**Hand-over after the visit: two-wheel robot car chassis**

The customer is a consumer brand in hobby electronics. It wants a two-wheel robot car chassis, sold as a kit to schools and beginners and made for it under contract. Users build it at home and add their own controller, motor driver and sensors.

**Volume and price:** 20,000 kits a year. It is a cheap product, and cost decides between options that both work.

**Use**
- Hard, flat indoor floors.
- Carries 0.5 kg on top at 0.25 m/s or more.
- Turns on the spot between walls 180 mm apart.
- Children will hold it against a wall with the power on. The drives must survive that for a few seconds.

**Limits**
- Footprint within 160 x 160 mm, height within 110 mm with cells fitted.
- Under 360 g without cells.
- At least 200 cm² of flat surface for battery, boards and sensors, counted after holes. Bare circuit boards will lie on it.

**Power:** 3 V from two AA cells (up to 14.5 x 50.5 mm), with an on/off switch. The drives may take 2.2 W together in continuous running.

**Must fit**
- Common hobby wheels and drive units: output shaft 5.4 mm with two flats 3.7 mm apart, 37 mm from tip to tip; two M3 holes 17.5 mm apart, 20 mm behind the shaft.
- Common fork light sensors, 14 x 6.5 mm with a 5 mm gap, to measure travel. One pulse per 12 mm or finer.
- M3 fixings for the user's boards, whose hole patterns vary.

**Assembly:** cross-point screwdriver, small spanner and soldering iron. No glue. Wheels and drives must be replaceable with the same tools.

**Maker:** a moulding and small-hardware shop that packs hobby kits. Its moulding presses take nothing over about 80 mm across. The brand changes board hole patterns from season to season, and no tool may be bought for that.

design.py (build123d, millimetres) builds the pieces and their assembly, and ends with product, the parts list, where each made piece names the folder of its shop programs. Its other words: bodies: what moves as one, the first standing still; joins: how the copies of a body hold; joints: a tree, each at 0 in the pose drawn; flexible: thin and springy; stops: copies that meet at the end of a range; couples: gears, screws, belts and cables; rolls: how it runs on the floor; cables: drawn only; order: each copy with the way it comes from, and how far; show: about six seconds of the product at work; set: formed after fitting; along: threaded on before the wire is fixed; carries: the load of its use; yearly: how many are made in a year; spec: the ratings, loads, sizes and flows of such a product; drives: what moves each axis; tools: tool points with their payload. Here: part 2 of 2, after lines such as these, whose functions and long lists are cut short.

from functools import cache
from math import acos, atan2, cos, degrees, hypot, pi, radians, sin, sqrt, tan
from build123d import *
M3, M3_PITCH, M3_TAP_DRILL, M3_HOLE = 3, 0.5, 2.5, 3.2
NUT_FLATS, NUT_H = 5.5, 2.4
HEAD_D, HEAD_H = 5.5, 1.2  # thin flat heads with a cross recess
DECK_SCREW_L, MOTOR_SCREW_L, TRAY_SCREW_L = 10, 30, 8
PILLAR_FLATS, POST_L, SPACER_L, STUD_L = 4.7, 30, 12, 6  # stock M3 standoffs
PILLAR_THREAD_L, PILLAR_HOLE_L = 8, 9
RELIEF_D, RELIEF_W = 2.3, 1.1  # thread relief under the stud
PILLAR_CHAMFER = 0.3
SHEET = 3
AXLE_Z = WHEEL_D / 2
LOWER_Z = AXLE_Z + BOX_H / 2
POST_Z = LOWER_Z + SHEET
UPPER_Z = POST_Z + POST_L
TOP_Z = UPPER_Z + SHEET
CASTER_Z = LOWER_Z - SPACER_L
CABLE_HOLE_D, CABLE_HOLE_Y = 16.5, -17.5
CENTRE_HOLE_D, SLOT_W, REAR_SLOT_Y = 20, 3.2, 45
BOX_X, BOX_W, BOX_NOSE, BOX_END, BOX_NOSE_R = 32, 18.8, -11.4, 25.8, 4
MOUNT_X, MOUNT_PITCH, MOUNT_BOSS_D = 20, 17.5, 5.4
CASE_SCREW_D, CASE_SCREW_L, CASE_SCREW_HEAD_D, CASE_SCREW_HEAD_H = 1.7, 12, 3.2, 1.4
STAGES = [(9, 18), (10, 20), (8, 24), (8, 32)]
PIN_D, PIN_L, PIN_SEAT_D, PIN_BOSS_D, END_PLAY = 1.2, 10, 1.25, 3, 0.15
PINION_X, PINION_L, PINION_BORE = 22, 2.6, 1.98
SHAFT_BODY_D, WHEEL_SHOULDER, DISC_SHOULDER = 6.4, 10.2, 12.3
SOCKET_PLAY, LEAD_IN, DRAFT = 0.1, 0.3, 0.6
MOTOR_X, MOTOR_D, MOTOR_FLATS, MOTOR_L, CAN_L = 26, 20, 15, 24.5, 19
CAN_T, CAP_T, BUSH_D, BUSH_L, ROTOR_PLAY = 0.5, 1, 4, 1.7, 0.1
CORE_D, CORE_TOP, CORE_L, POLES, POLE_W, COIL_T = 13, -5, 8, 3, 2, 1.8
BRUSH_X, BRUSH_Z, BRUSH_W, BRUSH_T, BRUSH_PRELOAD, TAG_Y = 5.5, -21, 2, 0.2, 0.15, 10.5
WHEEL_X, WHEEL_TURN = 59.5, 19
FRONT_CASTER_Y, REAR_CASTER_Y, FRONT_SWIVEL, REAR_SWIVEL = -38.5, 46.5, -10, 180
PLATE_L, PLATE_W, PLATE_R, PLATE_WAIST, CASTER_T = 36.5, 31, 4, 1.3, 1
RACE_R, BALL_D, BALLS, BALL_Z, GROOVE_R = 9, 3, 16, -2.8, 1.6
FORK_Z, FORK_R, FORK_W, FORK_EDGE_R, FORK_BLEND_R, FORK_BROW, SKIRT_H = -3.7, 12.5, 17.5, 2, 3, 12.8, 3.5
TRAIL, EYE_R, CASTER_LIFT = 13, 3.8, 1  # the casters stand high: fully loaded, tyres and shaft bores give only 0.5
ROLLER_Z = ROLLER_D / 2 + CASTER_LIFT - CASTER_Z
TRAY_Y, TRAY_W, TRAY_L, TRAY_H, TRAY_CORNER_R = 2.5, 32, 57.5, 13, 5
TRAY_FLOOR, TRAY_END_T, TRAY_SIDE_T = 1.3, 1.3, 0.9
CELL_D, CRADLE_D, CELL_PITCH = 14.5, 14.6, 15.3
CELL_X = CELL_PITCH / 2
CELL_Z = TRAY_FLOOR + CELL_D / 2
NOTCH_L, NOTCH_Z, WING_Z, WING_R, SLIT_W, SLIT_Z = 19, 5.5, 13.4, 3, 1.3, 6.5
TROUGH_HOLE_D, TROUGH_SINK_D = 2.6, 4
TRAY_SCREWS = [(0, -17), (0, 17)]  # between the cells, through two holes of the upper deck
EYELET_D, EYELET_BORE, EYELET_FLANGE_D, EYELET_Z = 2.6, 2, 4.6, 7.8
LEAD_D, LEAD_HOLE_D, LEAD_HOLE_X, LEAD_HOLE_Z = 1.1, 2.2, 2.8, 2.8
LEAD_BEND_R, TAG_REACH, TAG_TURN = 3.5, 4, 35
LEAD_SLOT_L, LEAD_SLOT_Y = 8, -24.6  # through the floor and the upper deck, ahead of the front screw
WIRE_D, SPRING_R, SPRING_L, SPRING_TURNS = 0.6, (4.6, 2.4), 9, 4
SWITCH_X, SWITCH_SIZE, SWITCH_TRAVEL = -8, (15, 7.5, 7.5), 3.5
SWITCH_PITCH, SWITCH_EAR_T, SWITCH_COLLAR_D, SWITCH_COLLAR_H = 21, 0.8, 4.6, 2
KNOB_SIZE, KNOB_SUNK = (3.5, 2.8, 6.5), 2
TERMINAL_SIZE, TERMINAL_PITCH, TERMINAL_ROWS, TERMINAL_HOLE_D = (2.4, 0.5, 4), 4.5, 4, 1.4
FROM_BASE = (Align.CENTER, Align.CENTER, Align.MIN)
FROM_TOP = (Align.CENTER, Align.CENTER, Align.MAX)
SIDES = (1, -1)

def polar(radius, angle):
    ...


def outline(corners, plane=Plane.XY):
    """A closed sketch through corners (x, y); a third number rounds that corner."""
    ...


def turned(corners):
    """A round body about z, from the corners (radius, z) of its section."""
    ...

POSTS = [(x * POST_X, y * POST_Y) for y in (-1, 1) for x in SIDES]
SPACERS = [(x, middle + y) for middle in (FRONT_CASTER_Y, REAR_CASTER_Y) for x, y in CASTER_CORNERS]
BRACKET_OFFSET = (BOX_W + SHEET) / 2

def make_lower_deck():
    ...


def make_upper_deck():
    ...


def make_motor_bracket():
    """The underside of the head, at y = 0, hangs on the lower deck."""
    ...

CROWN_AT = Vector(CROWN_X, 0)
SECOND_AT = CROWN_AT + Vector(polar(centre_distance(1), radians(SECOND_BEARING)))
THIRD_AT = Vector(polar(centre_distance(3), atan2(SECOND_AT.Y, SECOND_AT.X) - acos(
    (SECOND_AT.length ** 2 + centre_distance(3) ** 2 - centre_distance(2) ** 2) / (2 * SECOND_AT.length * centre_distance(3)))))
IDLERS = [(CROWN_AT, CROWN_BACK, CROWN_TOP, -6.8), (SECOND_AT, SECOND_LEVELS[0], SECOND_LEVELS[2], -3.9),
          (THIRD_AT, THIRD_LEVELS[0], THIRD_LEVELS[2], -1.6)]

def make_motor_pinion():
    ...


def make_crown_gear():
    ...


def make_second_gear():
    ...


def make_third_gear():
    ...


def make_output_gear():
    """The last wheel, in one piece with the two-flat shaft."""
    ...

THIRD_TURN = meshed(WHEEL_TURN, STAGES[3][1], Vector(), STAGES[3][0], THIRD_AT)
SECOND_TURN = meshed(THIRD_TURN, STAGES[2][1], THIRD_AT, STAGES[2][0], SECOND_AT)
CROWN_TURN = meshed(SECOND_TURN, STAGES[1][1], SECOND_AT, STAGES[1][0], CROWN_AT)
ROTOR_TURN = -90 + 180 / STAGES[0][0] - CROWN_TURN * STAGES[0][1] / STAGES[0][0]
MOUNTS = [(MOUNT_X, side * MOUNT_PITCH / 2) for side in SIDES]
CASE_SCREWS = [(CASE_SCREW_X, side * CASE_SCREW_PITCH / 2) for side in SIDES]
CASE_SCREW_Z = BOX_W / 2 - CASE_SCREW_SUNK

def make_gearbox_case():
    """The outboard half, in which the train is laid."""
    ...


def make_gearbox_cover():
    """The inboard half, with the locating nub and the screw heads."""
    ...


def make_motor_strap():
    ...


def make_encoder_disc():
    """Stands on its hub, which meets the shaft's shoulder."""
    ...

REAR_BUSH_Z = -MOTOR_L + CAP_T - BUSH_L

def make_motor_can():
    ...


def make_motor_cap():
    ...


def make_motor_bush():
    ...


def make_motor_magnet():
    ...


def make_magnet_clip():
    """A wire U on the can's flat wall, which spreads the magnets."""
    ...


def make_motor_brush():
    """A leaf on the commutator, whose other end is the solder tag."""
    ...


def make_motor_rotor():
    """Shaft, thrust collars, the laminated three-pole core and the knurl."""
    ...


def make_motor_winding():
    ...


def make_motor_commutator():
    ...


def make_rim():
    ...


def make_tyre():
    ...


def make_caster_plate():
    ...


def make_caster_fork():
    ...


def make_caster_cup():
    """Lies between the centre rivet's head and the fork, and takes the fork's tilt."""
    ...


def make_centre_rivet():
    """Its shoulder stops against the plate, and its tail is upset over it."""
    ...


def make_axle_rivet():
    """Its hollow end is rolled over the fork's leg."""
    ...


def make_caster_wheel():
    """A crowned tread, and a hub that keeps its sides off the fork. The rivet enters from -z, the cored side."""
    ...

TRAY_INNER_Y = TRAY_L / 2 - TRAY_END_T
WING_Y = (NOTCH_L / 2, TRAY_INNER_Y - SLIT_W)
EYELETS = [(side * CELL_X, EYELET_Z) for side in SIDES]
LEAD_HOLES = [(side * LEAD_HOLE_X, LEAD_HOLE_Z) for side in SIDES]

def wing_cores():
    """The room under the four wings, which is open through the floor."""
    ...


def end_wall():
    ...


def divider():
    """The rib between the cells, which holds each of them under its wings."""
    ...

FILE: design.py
def make_battery_tray():
    half, wall = TRAY_W / 2, CELL_X + CRADLE_D / 2
    with BuildPart() as side:
        # The wall curls over the cell, and is cut down for the fingers and slit at its ends
        with BuildSketch(Plane.XZ):
            with Locations((CELL_X, CELL_Z)):
                Circle(CRADLE_D / 2 + TRAY_SIDE_T - 0.02)
                Circle(CRADLE_D / 2, mode=Mode.SUBTRACT)
                Rectangle(CRADLE_D, CRADLE_D, align=Align.MIN, mode=Mode.INTERSECT)
            add(outline([(wall - 0.1, 0), (half, 0), (wall + TRAY_SIDE_T - 0.02, CELL_Z), (wall, CELL_Z)]))
        extrude(amount=TRAY_L / 2, both=True)
        near, far = WING_Y
        view = [(TRAY_INNER_Y + 0.5, 0), (TRAY_INNER_Y + 0.5, SLIT_Z), (far, SLIT_Z), (far - 0.2, WING_Z, WING_R),
                (near + 0.5, WING_Z, WING_R), (near, NOTCH_Z, 2)]
        extrude(outline(view + [(-y, *rest) for y, *rest in reversed(view)], Plane.YZ), TRAY_W, dir=(1, 0, 0), mode=Mode.INTERSECT)
    with BuildPart() as tray:
        Box(2 * wall + 1, 2 * TRAY_INNER_Y + 1, TRAY_FLOOR, align=FROM_BASE)
        with PolarLocations(0, 2):
            add(end_wall())
            add(side.part)
        add(divider())
        add(wing_cores(), mode=Mode.SUBTRACT)
        with BuildSketch(Plane.XZ):
            with Locations(*EYELETS):
                Circle(EYELET_D / 2 + 0.05)
        extrude(amount=TRAY_L, both=True, mode=Mode.SUBTRACT)
        with BuildSketch(Plane.XZ):
            with Locations(*LEAD_HOLES):
                Circle(LEAD_HOLE_D / 2)
        extrude(amount=TRAY_L, mode=Mode.SUBTRACT)
        with BuildSketch():
            with Locations((0, LEAD_SLOT_Y)):
                SlotOverall(LEAD_SLOT_L, SLOT_W)
        extrude(amount=TRAY_FLOOR, mode=Mode.SUBTRACT)
        # The holder's own countersunk holes lie over the deck's centre hole, and stay empty
        with Locations(*[(way * CELL_X, 0, TRAY_FLOOR) for way in SIDES]):
            CounterSinkHole(TROUGH_HOLE_D / 2, TROUGH_SINK_D / 2, counter_sink_angle=90)
        with Locations(*TRAY_SCREWS):
            Hole(M3_HOLE / 2 + 0.1)
    return tray.part


def make_eyelet():
    """As set: the flange holds a wire or a tag on the inner face of the wall, at z = 0."""
    barrel, bore, flange, outside = EYELET_D / 2, EYELET_BORE / 2, EYELET_FLANGE_D / 2, -TRAY_END_T
    with BuildPart() as eyelet:
        add(turned([(bore, outside - 0.6, 0.5), (flange, outside - 0.6, 0.5), (flange, outside), (barrel, outside), (barrel, WIRE_D),
                    (flange, WIRE_D), (flange, WIRE_D + 0.4, 0.3), (bore, WIRE_D + 0.4, 0.3)]))
    return eyelet.part


def make_solder_tag():
    with BuildPart() as tag:
        with BuildSketch():
            Circle(EYELET_FLANGE_D / 2 + 0.2)
            with Locations((0, 2.5)):
                SlotOverall(4, 2, rotation=90)
            Circle(EYELET_D / 2 + 0.05, mode=Mode.SUBTRACT)
        extrude(amount=WIRE_D)
    return tag.part


def contact_spring(link):
    """A conical coil that starts as a loop under its eyelet; with link, its tail runs on to the next eyelet."""
    loop, level, (base, tip) = (EYELET_D + WIRE_D) / 2 + 0.05, WIRE_D / 2, SPRING_R
    hook_x = -2 * CELL_X if link else 0
    with BuildPart() as spring:
        with BuildLine() as wire:
            # The wire's end hooks round the eyelet's barrel, so that it can't slide from under the flange
            CenterArc((hook_x, 0, level), loop, 90, 180)
            if link:
                Line((hook_x, -loop, level), (0, -loop, level))
            CenterArc((0, 0, level), loop, -90, 90)
            steps = 8 * SPRING_TURNS
            coil = [(loop, 0, level), (*polar(loop + 0.5, pi / 4), level),
                    (*polar(base - 1.4, pi / 2), level), (*polar(base - 0.4, 3 * pi / 4), level + 0.3)]
            for k in range(steps + 1):
                rise = 1.2 + (SPRING_L - 1.2) * min(k / (steps - 3), 1)
                coil.append((*polar(base + (tip - base) * k / steps, pi + k * pi / 4), rise))
            Spline(coil, tangents=[(0, 1, 0), (0, -1, 0)], tangent_scalars=(1, 1))
        with BuildSketch(Plane((hook_x, loop, level), z_dir=(1, 0, 0))):
            Circle(WIRE_D / 2)
        sweep(path=wire.wire())
    return spring.part


def make_contact_spring():
    return contact_spring(False)


def make_link_spring():
    return contact_spring(True)


# ---------------------------------------------------------------- slide switch, bought as a unit

SWITCH_EARS = [(side * SWITCH_PITCH / 2, 0) for side in SIDES]
TERMINAL_Z = -SWITCH_SIZE[2] - TERMINAL_SIZE[2] + TERMINAL_SIZE[0] / 2


def make_switch_body():
    """Two tapped ears, and a row of three solder terminals for each pole."""
    width = SWITCH_SIZE[1]
    with BuildPart() as body:
        Box(*SWITCH_SIZE, align=FROM_TOP)
        with BuildSketch():
            RectangleRounded(SWITCH_PITCH + 2 * M3, width, 1.5)
        extrude(amount=-SWITCH_EAR_T)
        with Locations(*SWITCH_EARS):
            Cylinder(SWITCH_COLLAR_D / 2, SWITCH_COLLAR_H, align=FROM_TOP)
            Hole(M3 / 2)
        Box(KNOB_SIZE[0] + SWITCH_TRAVEL, KNOB_SIZE[1] + 0.1, KNOB_SUNK, align=FROM_TOP, mode=Mode.SUBTRACT)
        with Locations((0, 0, -SWITCH_SIZE[2])):
            with GridLocations(TERMINAL_PITCH, TERMINAL_ROWS, 3, 2):
                Box(*TERMINAL_SIZE, align=FROM_TOP)
        with BuildSketch(Plane.XZ):
            with Locations((0, TERMINAL_Z)):
                with GridLocations(TERMINAL_PITCH, 0, 3, 1):
                    Circle(TERMINAL_HOLE_D / 2)
        extrude(amount=width, both=True, mode=Mode.SUBTRACT)
    return body.part


def make_switch_knob():
    length, width, height = KNOB_SIZE
    with BuildPart() as knob:
        with Locations((0, 0, -KNOB_SUNK)):
            Box(length, width, height + KNOB_SUNK, align=FROM_BASE)
        chamfer(knob.faces().sort_by(Axis.Z)[-1].edges(), LEAD_IN)
    return knob.part


# ---------------------------------------------------------------- standard parts

def screw(head, diameter, length, point):
    """A cross-recessed screw with that head section, its shank toward -z."""
    top = head[-1][1]
    with BuildPart() as piece:
        add(turned([(0, -length), (point[0] / 2, -length), (diameter / 2, point[1] - length), *head, (0, top)]))
        wing = [(-diameter / 2, top), (-diameter / 6, top - diameter / 3), (diameter / 6, top - diameter / 3), (diameter / 2, top)]
        for plane in (Plane.XZ, Plane.YZ):
            extrude(outline(wing, plane), diameter / 8, both=True, mode=Mode.SUBTRACT)
    return piece.part


THIN_HEAD = [(M3 / 2, 0), (HEAD_D / 2, 0), (HEAD_D / 2, HEAD_H, 0.4)]
M3_POINT = (2.3, 0.35)


def make_deck_screw():
    return screw(THIN_HEAD, M3, DECK_SCREW_L, M3_POINT)


def make_motor_screw():
    return screw(THIN_HEAD, M3, MOTOR_SCREW_L, M3_POINT)


def make_tray_screw():
    return screw(THIN_HEAD, M3, TRAY_SCREW_L, M3_POINT)


def make_case_screw():
    head = [(CASE_SCREW_D / 2, 0), (CASE_SCREW_HEAD_D / 2, 0), (CASE_SCREW_HEAD_D / 2, CASE_SCREW_HEAD_H, 0.6)]
    return screw(head, CASE_SCREW_D, CASE_SCREW_L, (0.3, 1.4))


def make_nut():
    with BuildPart() as nut:
        with BuildSketch():
            RegularPolygon(NUT_FLATS / 2, 6, major_radius=False)
            Circle(M3 / 2, mode=Mode.SUBTRACT)
        extrude(amount=NUT_H)
        flat = NUT_FLATS / 2
        add(turned([(0, 0), (flat, 0), (flat + 0.5, 0.35), (flat + 0.5, NUT_H - 0.35), (flat, NUT_H), (0, NUT_H)]), mode=Mode.INTERSECT)
    return nut.part


def pillar(length):
    """A hexagon pillar with an M3 hole at z = 0 and an M3 stud on its other end."""
    point = M3_TAP_DRILL / 2 / tan(radians(59))
    tip = length + STUD_L
    with BuildPart() as piece:
        with BuildSketch():
            RegularPolygon(PILLAR_FLATS / 2, 6, major_radius=False)
        extrude(amount=length)
        add(turned([(0, length), (RELIEF_D / 2, length), (RELIEF_D / 2, length + RELIEF_W), (M3 / 2, length + RELIEF_W),
                    (M3 / 2, tip - PILLAR_CHAMFER), (M3 / 2 - PILLAR_CHAMFER, tip), (0, tip)]))
        add(turned([(0, 0), (M3 / 2 + 0.2, 0), (M3 / 2, 0.2), (M3 / 2, PILLAR_THREAD_L), (M3_TAP_DRILL / 2, PILLAR_THREAD_L),
                    (M3_TAP_DRILL / 2, PILLAR_HOLE_L), (0, PILLAR_HOLE_L + point)]), mode=Mode.SUBTRACT)
    return piece.part


def make_post():
    return pillar(POST_L)


def make_spacer():
    return pillar(SPACER_L)


def make_gear_pin():
    with BuildPart() as pin:
        Cylinder(PIN_D / 2, PIN_L, align=FROM_BASE)
        chamfer(pin.edges().filter_by(GeomType.CIRCLE), 0.1)
    return pin.part


def make_ball():
    with BuildPart() as ball:
        Sphere(BALL_D / 2)
    return ball.part


# ---------------------------------------------------------------- places; first right, then left, and first front, then rear

FLIP = Rot(180, 0, 0)
BOXES = [Location(Plane((side * BOX_X, 0, AXLE_Z), x_dir=(0, 1, 0), z_dir=(-side, 0, 0))) for side in SIDES]
MOTORS = [box * Location(Plane((MOTOR_X, 0, 0), x_dir=(0, -1, 0), z_dir=(-1, 0, 0))) for box in BOXES]
ROTORS = [motor * Rot(0, 0, ROTOR_TURN) for motor in MOTORS]
SHAFTS = [box * Rot(0, 0, WHEEL_TURN) for box in BOXES]
WHEELS = [shaft * Pos(0, 0, BOX_X - WHEEL_X) * FLIP for shaft in SHAFTS]
CASTERS = [Pos(0, y, CASTER_Z) for y in (FRONT_CASTER_Y, REAR_CASTER_Y)]
FORKS = [caster * Rot(0, 0, turn) for caster, turn in zip(CASTERS, (FRONT_SWIVEL, REAR_SWIVEL))]
ROLLERS = [fork * Pos(0, -TRAIL, ROLLER_Z) * Rot(0, 90, 0) for fork in FORKS]
BRACKETS = [Location(Plane((side * (BOX_X + way * BRACKET_OFFSET) - SHEET / 2, MOUNT_X, POST_Z), x_dir=(0, 1, 0), z_dir=(1, 0, 0)))
            for side in SIDES for way in (-1, 1)]
TRAY = Pos(0, TRAY_Y, TOP_Z)
# On the inner faces of the end walls: front left, front right, rear right, rear left
CONTACTS = [TRAY * Location(Plane((x * CELL_X, way * TRAY_INNER_Y, EYELET_Z), x_dir=(way, 0, 0), z_dir=(0, -way, 0)))
            for x, way in ((-1, -1), (1, -1), (1, 1), (-1, 1))]
SWITCH = Pos(SWITCH_X, REAR_SLOT_Y, UPPER_Z)
CLAMP_Z = BOX_W / 2 + SHEET

if __name__ == "__main__":
    post, spacer, nut, deck_screw, motor_screw = make_post(), make_spacer(), make_nut(), make_deck_screw(), make_motor_screw()
    bracket, case, cover = make_motor_bracket(), make_gearbox_case(), make_gearbox_cover()
    strap, disc = make_motor_strap(), make_encoder_disc()
    pinion, crown, second, third, output = make_motor_pinion(), make_crown_gear(), make_second_gear(), make_third_gear(), make_output_gear()
    pin, case_screw, rim, tyre = make_gear_pin(), make_case_screw(), make_rim(), make_tyre()
    can, cap, bush, magnet, brush = make_motor_can(), make_motor_cap(), make_motor_bush(), make_motor_magnet(), make_motor_brush()
    clip, rotor, winding, commutator = make_magnet_clip(), make_motor_rotor(), make_motor_winding(), make_motor_commutator()
    plate, fork, cup, ball = make_caster_plate(), make_caster_fork(), make_caster_cup(), make_ball()
    centre_rivet, axle_rivet, roller = make_centre_rivet(), make_axle_rivet(), make_caster_wheel()
    eyelet, tray_screw = make_eyelet(), make_tray_screw()
    assembly = Compound(children=[
        Pos(0, 0, LOWER_Z) * make_lower_deck(),  # Lower deck-1
        Pos(0, 0, UPPER_Z) * make_upper_deck(),  # Upper deck-1
        *[Pos(x, y, POST_Z) * post for x, y in POSTS],  # Post
        *[Pos(x, y, LOWER_Z) * FLIP * deck_screw for x, y in POSTS],  # Deck screw
        *[Pos(x, y, TOP_Z) * nut for x, y in POSTS],  # Nut
        *[Pos(x, y, LOWER_Z) * FLIP * spacer for x, y in SPACERS],  # Spacer
        *[Pos(x, y, POST_Z) * deck_screw for x, y in SPACERS],  # Deck screw
        *[Pos(x, y, CASTER_Z - CASTER_T - NUT_H) * nut for x, y in SPACERS],  # Nut
        *[place * bracket for place in BRACKETS],  # Motor bracket
        *[box * Pos(x, y, -CLAMP_Z) * FLIP * motor_screw for box in BOXES for x, y in MOUNTS],  # Motor screw
        *[box * Pos(x, y, CLAMP_Z) * nut for box in BOXES for x, y in MOUNTS],  # Nut
        *[box * case for box in BOXES],  # Gearbox case
        *[box * cover for box in BOXES],  # Gearbox cover
        *[box * Pos(x, y, CASE_SCREW_Z) * case_screw for box in BOXES for x, y in CASE_SCREWS],  # Case screw
        *[box * Pos(at.X, at.Y, foot) * pin for box in BOXES for at, _, _, foot in IDLERS],  # Gear pin
        *[box * Pos(CROWN_AT) * Rot(0, 0, CROWN_TURN) * crown for box in BOXES],  # Crown gear
        *[box * Pos(SECOND_AT) * Rot(0, 0, SECOND_TURN) * second for box in BOXES],  # Second gear
        *[box * Pos(THIRD_AT) * Rot(0, 0, THIRD_TURN) * third for box in BOXES],  # Third gear
        *[shaft * output for shaft in SHAFTS],  # Output gear
        *[box * strap for box in BOXES],  # Motor strap
        *[motor * can for motor in MOTORS],  # Motor can
        *[motor * cap for motor in MOTORS],  # Motor cap
        *[motor * Pos(0, 0, z) * bush for motor in MOTORS for z in (-CAN_T, REAR_BUSH_Z)],  # Motor bush
        *[motor * Rot(0, 0, turn) * magnet for motor in MOTORS for turn in (0, 180)],  # Motor magnet
        *[motor * clip for motor in MOTORS],  # Magnet clip
        *[motor * Pos(0, 0, BRUSH_Z) * Rot(0, turn, 0) * brush for motor in MOTORS for turn in (0, 180)],  # Motor brush
        *[place * rotor for place in ROTORS],  # Motor rotor
        *[place * Rot(0, 0, 360 * k / POLES) * winding for place in ROTORS for k in range(POLES)],  # Motor winding
        *[place * commutator for place in ROTORS],  # Motor commutator
        *[place * Pos(0, 0, MOTOR_X - PINION_X - PINION_L) * pinion for place in ROTORS],  # Motor pinion
        *[shaft * Pos(0, 0, DISC_SHOULDER) * disc for shaft in SHAFTS],  # Encoder disc
        *[wheel * rim for wheel in WHEELS],  # Rim
        *[wheel * tyre for wheel in WHEELS],  # Tyre
        *[caster * plate for caster in CASTERS],  # Caster plate
        *[caster * Pos(*polar(RACE_R, 2 * pi * k / BALLS), BALL_Z) * ball for caster in CASTERS for k in range(BALLS)],  # Ball
        *[place * fork for place in FORKS],  # Caster fork
        *[caster * cup for caster in CASTERS],  # Caster cup
        *[caster * centre_rivet for caster in CASTERS],  # Centre rivet
        *[place * roller for place in ROLLERS],  # Caster wheel
        *[place * axle_rivet for place in ROLLERS],  # Axle rivet
        TRAY * make_battery_tray(),  # Battery tray-1
        *[place * eyelet for place in CONTACTS],  # Eyelet
        CONTACTS[0] * make_contact_spring(),  # Contact spring-1
        CONTACTS[1] * Rot(0, 0, -TAG_TURN) * make_solder_tag(),  # Solder tag-1
        CONTACTS[2] * make_link_spring(),  # Link spring-1
        *[TRAY * Pos(x, y, TRAY_FLOOR) * tray_screw for x, y in TRAY_SCREWS],  # Tray screw
        *[TRAY * Pos(x, y, -SHEET - NUT_H) * nut for x, y in TRAY_SCREWS],  # Nut
        SWITCH * make_switch_body(),  # Switch body-1
        SWITCH * Pos(-SWITCH_TRAVEL / 2, 0, 0) * make_switch_knob(),  # Switch knob-1
        *[SWITCH * Pos(x, y, SHEET) * tray_screw for x, y in SWITCH_EARS],  # Tray screw
    ])


def copies(name, first, count=1):
    return [f"{name}-{first + k}" for k in range(count)]


def at(place, x=0.0, y=0.0, z=0.0):
    return list((place * Pos(x, y, z)).position)


def made(folder, material, finish, **more):
    return {"folder": folder, "material": material, "finish": finish, **more}


def motor_part(material, finish, grams):
    return {"bought": "DC motor size 130, knurled shaft, 3 to 6 V, 0.2 A running, 1 A stalled", "material": material, "finish": finish, "grams": grams}


def m3_screw(length):
    thread = {"male": True, "d": M3, "pitch": M3_PITCH, "from": [0, 0, 0], "to": [0, 0, -length]}
    return {"bought": f"thin-head screw M3x{length}, cross recess", "material": "steel", "finish": "zinc steel", "threads": [thread]}


def standoff(length):
    threads = [{"male": False, "d": M3, "pitch": M3_PITCH, "from": [0, 0, 0], "to": [0, 0, PILLAR_THREAD_L]},
               {"male": True, "d": M3, "pitch": M3_PITCH, "from": [0, 0, length + RELIEF_W], "to": [0, 0, length + STUD_L]}]
    return {"bought": f"hexagon standoff M3, male-female, {length} + {STUD_L}", "material": "brass", "finish": "brass", "threads": threads}


def switch_part(material, finish, grams, **more):
    return {"bought": "panel slide switch, 2-pole, 3 A, ears tapped M3", "material": material, "finish": finish, "grams": grams, **more}


def put(names, way=None, travel=30):
    return {"put": names, "from": list(way), "travel": travel} if way else {"put": names}


def lead(colour, points):
    return {"d": LEAD_D, "finish": f"{colour} plastic", "through": [["chassis", list(point), list(way)] for point, way in points]}


def to_terminal(colour, column, shift=0.0):
    """A lead's last stretch: red runs into the switch's front row, and black passes under it and rises to the rear row."""
    x, row = column * TERMINAL_PITCH + shift, TERMINAL_ROWS / 2
    if colour == "red":
        return [(at(SWITCH, x, -20, TERMINAL_Z), BACKWARD), (at(SWITCH, x, -row, TERMINAL_Z), BACKWARD)]
    low = TERMINAL_Z - LEAD_BEND_R - 1
    return [(at(SWITCH, x, -20, low), BACKWARD), (at(SWITCH, x, row - LEAD_BEND_R, low), BACKWARD), (at(SWITCH, x, row, TERMINAL_Z - 1), UP)]


def supply_lead(colour, side):
    """From its solder joint slantwise over the front wall, and back in through the wall's hole."""
    # On from there straight down through floor and deck, and under the deck to the switch's middle terminals
    r, middle, hole_z = LEAD_BEND_R, TRAY_Y - TRAY_L / 2 + TRAY_END_T / 2, TOP_Z + LEAD_HOLE_Z
    inward, upward = polar(TAG_REACH, radians(90 - TAG_TURN))
    start = Vector(side * (CELL_X - inward), middle + TRAY_END_T / 2 + LEAD_D, TOP_Z + EYELET_Z + upward)
    outside = Vector(side * LEAD_D, middle - r, start.Z)
    x, slot_y, run_z = side * (LEAD_HOLE_X - 0.4), TRAY_Y + LEAD_SLOT_Y, UPPER_Z - 5.5
    return lead(colour, [
        (start, UP), ((start + outside) / 2 + Vector(0, 0, r), (outside - start).normalized()), (outside, DOWN),
        ((x, middle - r, hole_z + r), DOWN), ((x, middle, hole_z), BACKWARD), ((x, slot_y, hole_z - r), DOWN),
        ((x, slot_y, UPPER_Z), DOWN), ((x - 1, slot_y + 5.5, run_z), (-0.3, 1, 0)),
        ((SWITCH_X + (side - 1) * LEAD_D, 5, run_z - 2), (0, 1, -0.2)), *to_terminal(colour, 0)])


def motor_lead(colour, side):
    # From its solder tag inboard of the caster's spacers, forward between the discs, up through the cable hole,
    # and back through the bay in a slack bow to the switch's right-hand terminals
    red = colour == "red"
    tag_x, tag_y, run_z = side * (BOX_X - TAG_Y), MOTOR_X - BRUSH_Z, AXLE_Z + BRUSH_X + (2 if red else 0)
    x, bow_z = side * LEAD_D * (1.8 if red else 0.6), UPPER_Z - (11 if red else 13)
    start = [((tag_x, tag_y, AXLE_Z + BRUSH_X), (-side, 0, 0))] if red else [
        ((tag_x, tag_y, AXLE_Z - BRUSH_X), UP), ((tag_x - side * 7, tag_y, AXLE_Z + 3), (-side, 0, 0.1))]
    return lead(colour, start + [
        ((x, tag_y - 12, run_z), FORWARD), ((x, CABLE_HOLE_Y + 7, run_z), FORWARD), ((x, CABLE_HOLE_Y, LOWER_Z + SHEET / 2), (0, -0.2, 1)),
        ((x - 3, CABLE_HOLE_Y + 12, bow_z), BACKWARD), *to_terminal(colour, 1, side * LEAD_D / 2)])


YELLOW, BLACK, WHITE, ZINC = "#f2e21c plastic", "#1c1c1e plastic", "#f4f3ee plastic", "zinc steel"
UP, DOWN, FORWARD, BACKWARD, ACROSS = (0, 0, 1), (0, 0, -1), (0, -1, 0), (0, 1, 0), (1, 0, 0)
WHEEL_RPM = 90  # unloaded, on 3 V
PEAK_TORQUE = 0.078  # N m at each wheel, stalled at 1 A; for seconds only
RATED_TORQUE = 0.02  # N m for good: 0.37 A and 67 rpm, at which the can is 25 K warm; rolling fully loaded takes 0.006
BODIES, JOINTS, COUPLES, DRIVES, JOINS = {"chassis": ["Lower deck-1"]}, [], [], [], []
GEARMOTOR_STEPS, MOUNT_STEPS, CASTER_STEPS, WHEEL_STEPS = [], [], [], []

for n, (name, side, box) in enumerate(zip(("right", "left"), SIDES, BOXES), 1):
    inboard, outboard = (-side, 0, 0), (side, 0, 0)
    rotor_parts = [f"Motor rotor-{n}", f"Motor commutator-{n}", *copies("Motor winding", POLES * n - 2, POLES)]
    stator_parts = [f"Motor can-{n}", f"Motor cap-{n}", f"Magnet clip-{n}"]
    stator_parts += [copy for part in ("bush", "magnet", "brush") for copy in copies(f"Motor {part}", 2 * n - 1, 2)]
    # From the wheel back to the rotor: body, its pin, its copy
    train = [(f"{name} wheel", Vector(), f"Output gear-{n}"), (f"{name} third gear", THIRD_AT, f"Third gear-{n}"),
             (f"{name} second gear", SECOND_AT, f"Second gear-{n}"), (f"{name} crown gear", CROWN_AT, f"Crown gear-{n}")]
    for body, centre, copy in train:
        BODIES[body] = [copy]
        JOINTS.append({"name": body, "type": "hinge", "on": "chassis", "moves": body, "at": at(box, centre.X, centre.Y), "axis": ACROSS})
    BODIES[f"{name} wheel"] += [f"Rim-{n}", f"Tyre-{n}", f"Encoder disc-{n}"]
    BODIES[f"{name} rotor"] = [*rotor_parts, f"Motor pinion-{n}"]
    JOINTS.append({"name": f"{name} rotor", "type": "hinge", "on": "chassis", "moves": f"{name} rotor",
                   "at": at(box, MOTOR_X), "axis": FORWARD})
    for (slow, _, wheel), (fast, _, pinion), teeth in zip(train, train[1:], STAGES[:0:-1]):
        COUPLES.append({"follows": fast, "drive": slow, "ratio": -teeth[1] / teeth[0], "between": [pinion, wheel]})
    COUPLES.append({"follows": f"{name} rotor", "drive": f"{name} crown gear", "ratio": side * STAGES[0][1] / STAGES[0][0],
                    "between": [f"Motor pinion-{n}", f"Crown gear-{n}"]})
    DRIVES.append({"joint": f"{name} wheel", "by": [f"Motor can-{n}", f"Motor rotor-{n}"],
                   "rated": RATED_TORQUE, "peak": PEAK_TORQUE, "speed": 6 * WHEEL_RPM})
    JOINS += [[f"Motor pinion-{n}", f"Motor rotor-{n}", "press"], [f"Rim-{n}", f"Output gear-{n}", "press"],
              [f"Encoder disc-{n}", f"Output gear-{n}", "press"],
              [f"Tyre-{n}", f"Rim-{n}", "press"],  # stretched over a flange and the ridge onto its seat
              [f"Motor strap-{n}", f"Gearbox case-{n}", "snap"], [f"Motor strap-{n}", f"Gearbox cover-{n}", "snap"]]
    GEARMOTOR_STEPS += [
        {"group": f"{name} motor", "steps": [put(stator_parts + rotor_parts), put([f"Motor pinion-{n}"], FORWARD, 10)]},
        {"group": f"{name} gearmotor", "steps": [
            put([f"Gearbox case-{n}"]), put(copies("Gear pin", 3 * n - 2, 3), inboard),
            *[put([copy], inboard, 45) for _, _, copy in reversed(train)],
            put([f"@{name} motor"], inboard), put([f"Gearbox cover-{n}"], inboard), put(copies("Case screw", 2 * n - 1, 2), inboard),
            put([f"Motor strap-{n}"], BACKWARD), put([f"Encoder disc-{n}"], inboard)]}]
    MOUNT_STEPS += [put([f"Motor bracket-{2 * n - 1}"], UP, 35), put([f"@{name} gearmotor"], DOWN, 40),
                    put([f"Motor bracket-{2 * n}"], outboard), put(copies("Motor screw", 2 * n - 1, 2), outboard, 40),
                    put(copies("Nut", 11 + 2 * n, 2), inboard, 8)]
    # Wheel and disc are pressed on with the shaft's other end backed up
    WHEEL_STEPS += [{"group": f"{name} wheel", "steps": [put([f"Rim-{n}"]), put([f"Tyre-{n}"], outboard, 35)]},
                    put([f"@{name} wheel"], outboard)]

for n, (name, caster, axle) in enumerate(zip(("front", "rear"), CASTERS, ROLLERS), 1):
    along_axle = Plane(axle).z_dir
    BODIES[f"{name} fork"] = [f"Caster fork-{n}", f"Axle rivet-{n}"]
    BODIES[f"{name} caster wheel"] = [f"Caster wheel-{n}"]
    JOINTS += [{"name": f"{name} swivel", "type": "hinge", "on": "chassis", "moves": f"{name} fork",
                "at": at(caster, z=FORK_Z), "axis": UP},
               {"name": f"{name} caster wheel", "type": "hinge", "on": f"{name} fork", "moves": f"{name} caster wheel",
                "at": at(axle), "axis": list(along_axle)}]
    JOINS += [[f"Centre rivet-{n}", f"Caster plate-{n}", "stake"], [f"Axle rivet-{n}", f"Caster fork-{n}", "stake"]]
    CASTER_STEPS += [
        {"group": f"{name} caster", "steps": [
            put([f"Caster plate-{n}"]), put(copies("Ball", BALLS * (n - 1) + 1, BALLS), DOWN), put([f"Caster fork-{n}"], DOWN),
            put([f"Caster cup-{n}"], DOWN), put([f"Centre rivet-{n}"], DOWN), put([f"Caster wheel-{n}"], DOWN),
            put([f"Axle rivet-{n}"], -along_axle)]},
        put([f"@{name} caster"], DOWN, 40),
        *[{"put": copies("Nut", 4 * n + 1, 4)[k::2], "path": [[0, 0, -5], [3 * side, 0, 0], [0, 0, -30]]} for k, side in enumerate(SIDES)]]

JOINS += [[eyelet, "Battery tray-1", "stake"] for eyelet in copies("Eyelet", 1, 4)] + [["Eyelet-2", "Solder tag-1", "stake"]]
BODIES["switch knob"] = ["Switch knob-1"]
JOINTS.append({"name": "switch", "type": "slide", "on": "chassis", "moves": "switch knob", "at": at(SWITCH), "axis": ACROSS,
               "range": [0, SWITCH_TRAVEL], "holds_by": ["Switch body-1", "Switch knob-1"]})

product = {
    "name": "Round double-deck two-wheel robot chassis",
    "yearly": 20000,
    "pieces": {
        "Lower deck": made("lower_deck", "acrylic", "clear"),
        "Upper deck": made("upper_deck", "acrylic", "clear"),
        "Motor bracket": made("motor_bracket", "acrylic", "clear"),
        "Gearbox case": made("gearbox_case", "ABS", YELLOW),
        "Gearbox cover": made("gearbox_cover", "ABS", YELLOW),
        "Motor pinion": made("motor_pinion", "acetal (POM)", WHITE),
        "Crown gear": made("crown_gear", "acetal (POM)", WHITE),
        "Second gear": made("second_gear", "acetal (POM)", WHITE),
        "Third gear": made("third_gear", "acetal (POM)", WHITE),
        "Output gear": made("output_gear", "acetal (POM)", WHITE),
        "Motor strap": made("motor_strap", "PP", "clear", flexible=True),
        "Encoder disc": made("encoder_disc", "ABS", BLACK),
        "Rim": made("rim", "ABS", YELLOW),
        "Tyre": made("tyre", "rubber NR", "black rubber"),
        "Caster plate": made("caster_plate", "steel DC01", ZINC),
        "Caster fork": made("caster_fork", "steel DC01", ZINC),
        "Caster cup": made("caster_cup", "steel DC01", ZINC),
        "Centre rivet": made("centre_rivet", "cold-heading steel C10C", ZINC, set=True),
        "Axle rivet": made("axle_rivet", "cold-heading steel C10C", ZINC, set=True),
        "Caster wheel": made("caster_wheel", "PA6", WHITE),
        "Battery tray": made("battery_tray", "PP", BLACK),
        "Motor can": motor_part("steel", ZINC, 5),
        "Motor cap": motor_part("PA6", WHITE, 0.9),
        "Motor bush": motor_part("bronze", "bronze", 0.1),
        "Motor magnet": motor_part("ferrite", "dark grey paint", 2.3),
        "Magnet clip": motor_part("spring steel", "steel", 0.07),
        "Motor brush": {**motor_part("phosphor bronze", "copper", 0.05), "flexible": True},
        "Motor rotor": motor_part("steel", "steel", 4.7),
        "Motor winding": motor_part("copper", "copper", 0.6),
        "Motor commutator": motor_part("copper", "copper", 0.3),
        "Gear pin": {"bought": f"ISO2338 {PIN_D}x{PIN_L}"},
        "Ball": {"bought": f"BALL {BALL_D}"},
        "Nut": {"bought": "ISO4032 M3"},
        "Post": standoff(POST_L),
        "Spacer": standoff(SPACER_L),
        "Case screw": {"bought": f"TAPPING {CASE_SCREW_D}x{CASE_SCREW_L}"},
        "Deck screw": m3_screw(DECK_SCREW_L),
        "Motor screw": m3_screw(MOTOR_SCREW_L),
        "Tray screw": m3_screw(TRAY_SCREW_L),
        "Eyelet": {"bought": "brass eyelet 2.6 x 3.5", "material": "brass", "finish": "brass", "grams": 0.14, "set": True},
        "Solder tag": {"bought": "solder tag 2.7 x 7", "material": "brass", "finish": "nickel", "grams": 0.1},
        "Contact spring": {"bought": "conical battery contact for an AA cell",
                           "material": "spring steel", "finish": "nickel", "grams": 0.2},
        "Link spring": {"bought": "conical battery contact for an AA cell, with series link",
                        "material": "spring steel", "finish": "nickel", "grams": 0.3},
        "Switch body": switch_part("steel", "blackened steel", 2.5, threads=[
            {"male": False, "d": M3, "pitch": M3_PITCH, "from": [x, y, 0], "to": [x, y, -SWITCH_COLLAR_H]} for x, y in SWITCH_EARS]),
        "Switch knob": switch_part("PA6", BLACK, 0.1),
    },
    "bodies": BODIES,
    "joins": JOINS,
    "joints": JOINTS,
    "stops": [{"joint": "switch", "at": end, "between": ["Switch knob-1", "Switch body-1"]} for end in (0, SWITCH_TRAVEL)],
    "couples": COUPLES,
    "drives": DRIVES,
    "rolls": {"along": FORWARD, "wheels": [["right wheel", "Tyre-1"], ["left wheel", "Tyre-2"],
                                           ["front caster wheel", "Caster wheel-1"], ["rear caster wheel", "Caster wheel-2"]]},
    "tools": [{"on": "Upper deck-1", "at": [0, 0, TOP_Z], "payload_kg": 0.5}],
    "carries": [{"on": ["Upper deck-1"], "newtons": 5}],
    # One rail: two AA cells in series, 3 V, 0.75 A at the rated torque and 2 A with both motors stalled, on 26 AWG wire.
    # Front right eyelet (+) - red supply lead - the switch's front pole - both red motor leads - upper brush - winding - lower brush -
    # both black motor leads - the switch's rear pole - black supply lead - front left spring (-); the link spring joins the cells.
    # The switch cuts both drives; it is drawn off. The left gearmotor is the right one turned over, so red on both upper tags
    # turns both wheels the same way. The kit's leads are plain and are soldered; it has no cells, board, fuse or sensor.
    # To steer and reverse, the buyer's two-channel driver is fed from the switch and takes the motor leads, which are over 150 long
    # and reach either deck; fork sensors go into the windows over the discs.
    "cables": [supply_lead("red", 1), supply_lead("black", -1), *[motor_lead(colour, side) for side in SIDES for colour in ("red", "black")]],
    "order": [
        put(["Lower deck-1"]), put(copies("Post", 1, 4), UP), put(copies("Deck screw", 1, 4), DOWN),
        *GEARMOTOR_STEPS, *MOUNT_STEPS,
        put(copies("Spacer", 1, 8), DOWN, 40), put(copies("Deck screw", 5, 8), UP), *CASTER_STEPS, *WHEEL_STEPS,
        {"group": "holder", "steps": [
            put(["Battery tray-1"]), put(["Contact spring-1", "Solder tag-1"], BACKWARD, 15),
            {"put": ["Link spring-1"], "path": [[0, -2, 0], [0, 0, 20]]},
            put(copies("Eyelet", 1, 2), FORWARD, 15), put(copies("Eyelet", 3, 2), BACKWARD, 15)]},
        # The holder's leads are threaded down once it is screwed on; all leads are soldered to the switch before the deck goes on its posts
        {"group": "top", "steps": [put(["Upper deck-1"]), put(["@holder"], UP),
                                   put(copies("Tray screw", 1, 2), UP), put(copies("Nut", 17, 2), DOWN),
                                   put(["Switch body-1", "Switch knob-1"], DOWN), put(copies("Tray screw", 3, 2), UP)]},
        put(["@top"], UP), put(copies("Nut", 1, 4), UP)],

    "show": [{"move": {"switch": SWITCH_TRAVEL}, "seconds": 0.3},
             {"move": {"roll": 25, "front swivel": -180 - FRONT_SWIVEL}, "seconds": 0.7},
             {"move": {"roll": 240}, "seconds": 1.6},
             {"move": {"roll": 215, "front swivel": -FRONT_SWIVEL, "rear swivel": 180}, "seconds": 0.8},
             {"move": {"roll": -25}, "seconds": 1.8},
             {"move": {"roll": 0, "front swivel": -180 - FRONT_SWIVEL, "rear swivel": 0}, "seconds": 0.9},
             {"move": {"switch": 0}, "seconds": 0.3}],
    "spec": {"grams": 320, "size": [145, None, None], "volts": 3, "watts": 2.2,
             "loads": [{"joint": f"{name} wheel", "newton_metres": PEAK_TORQUE} for name in ("right", "left")]},
}
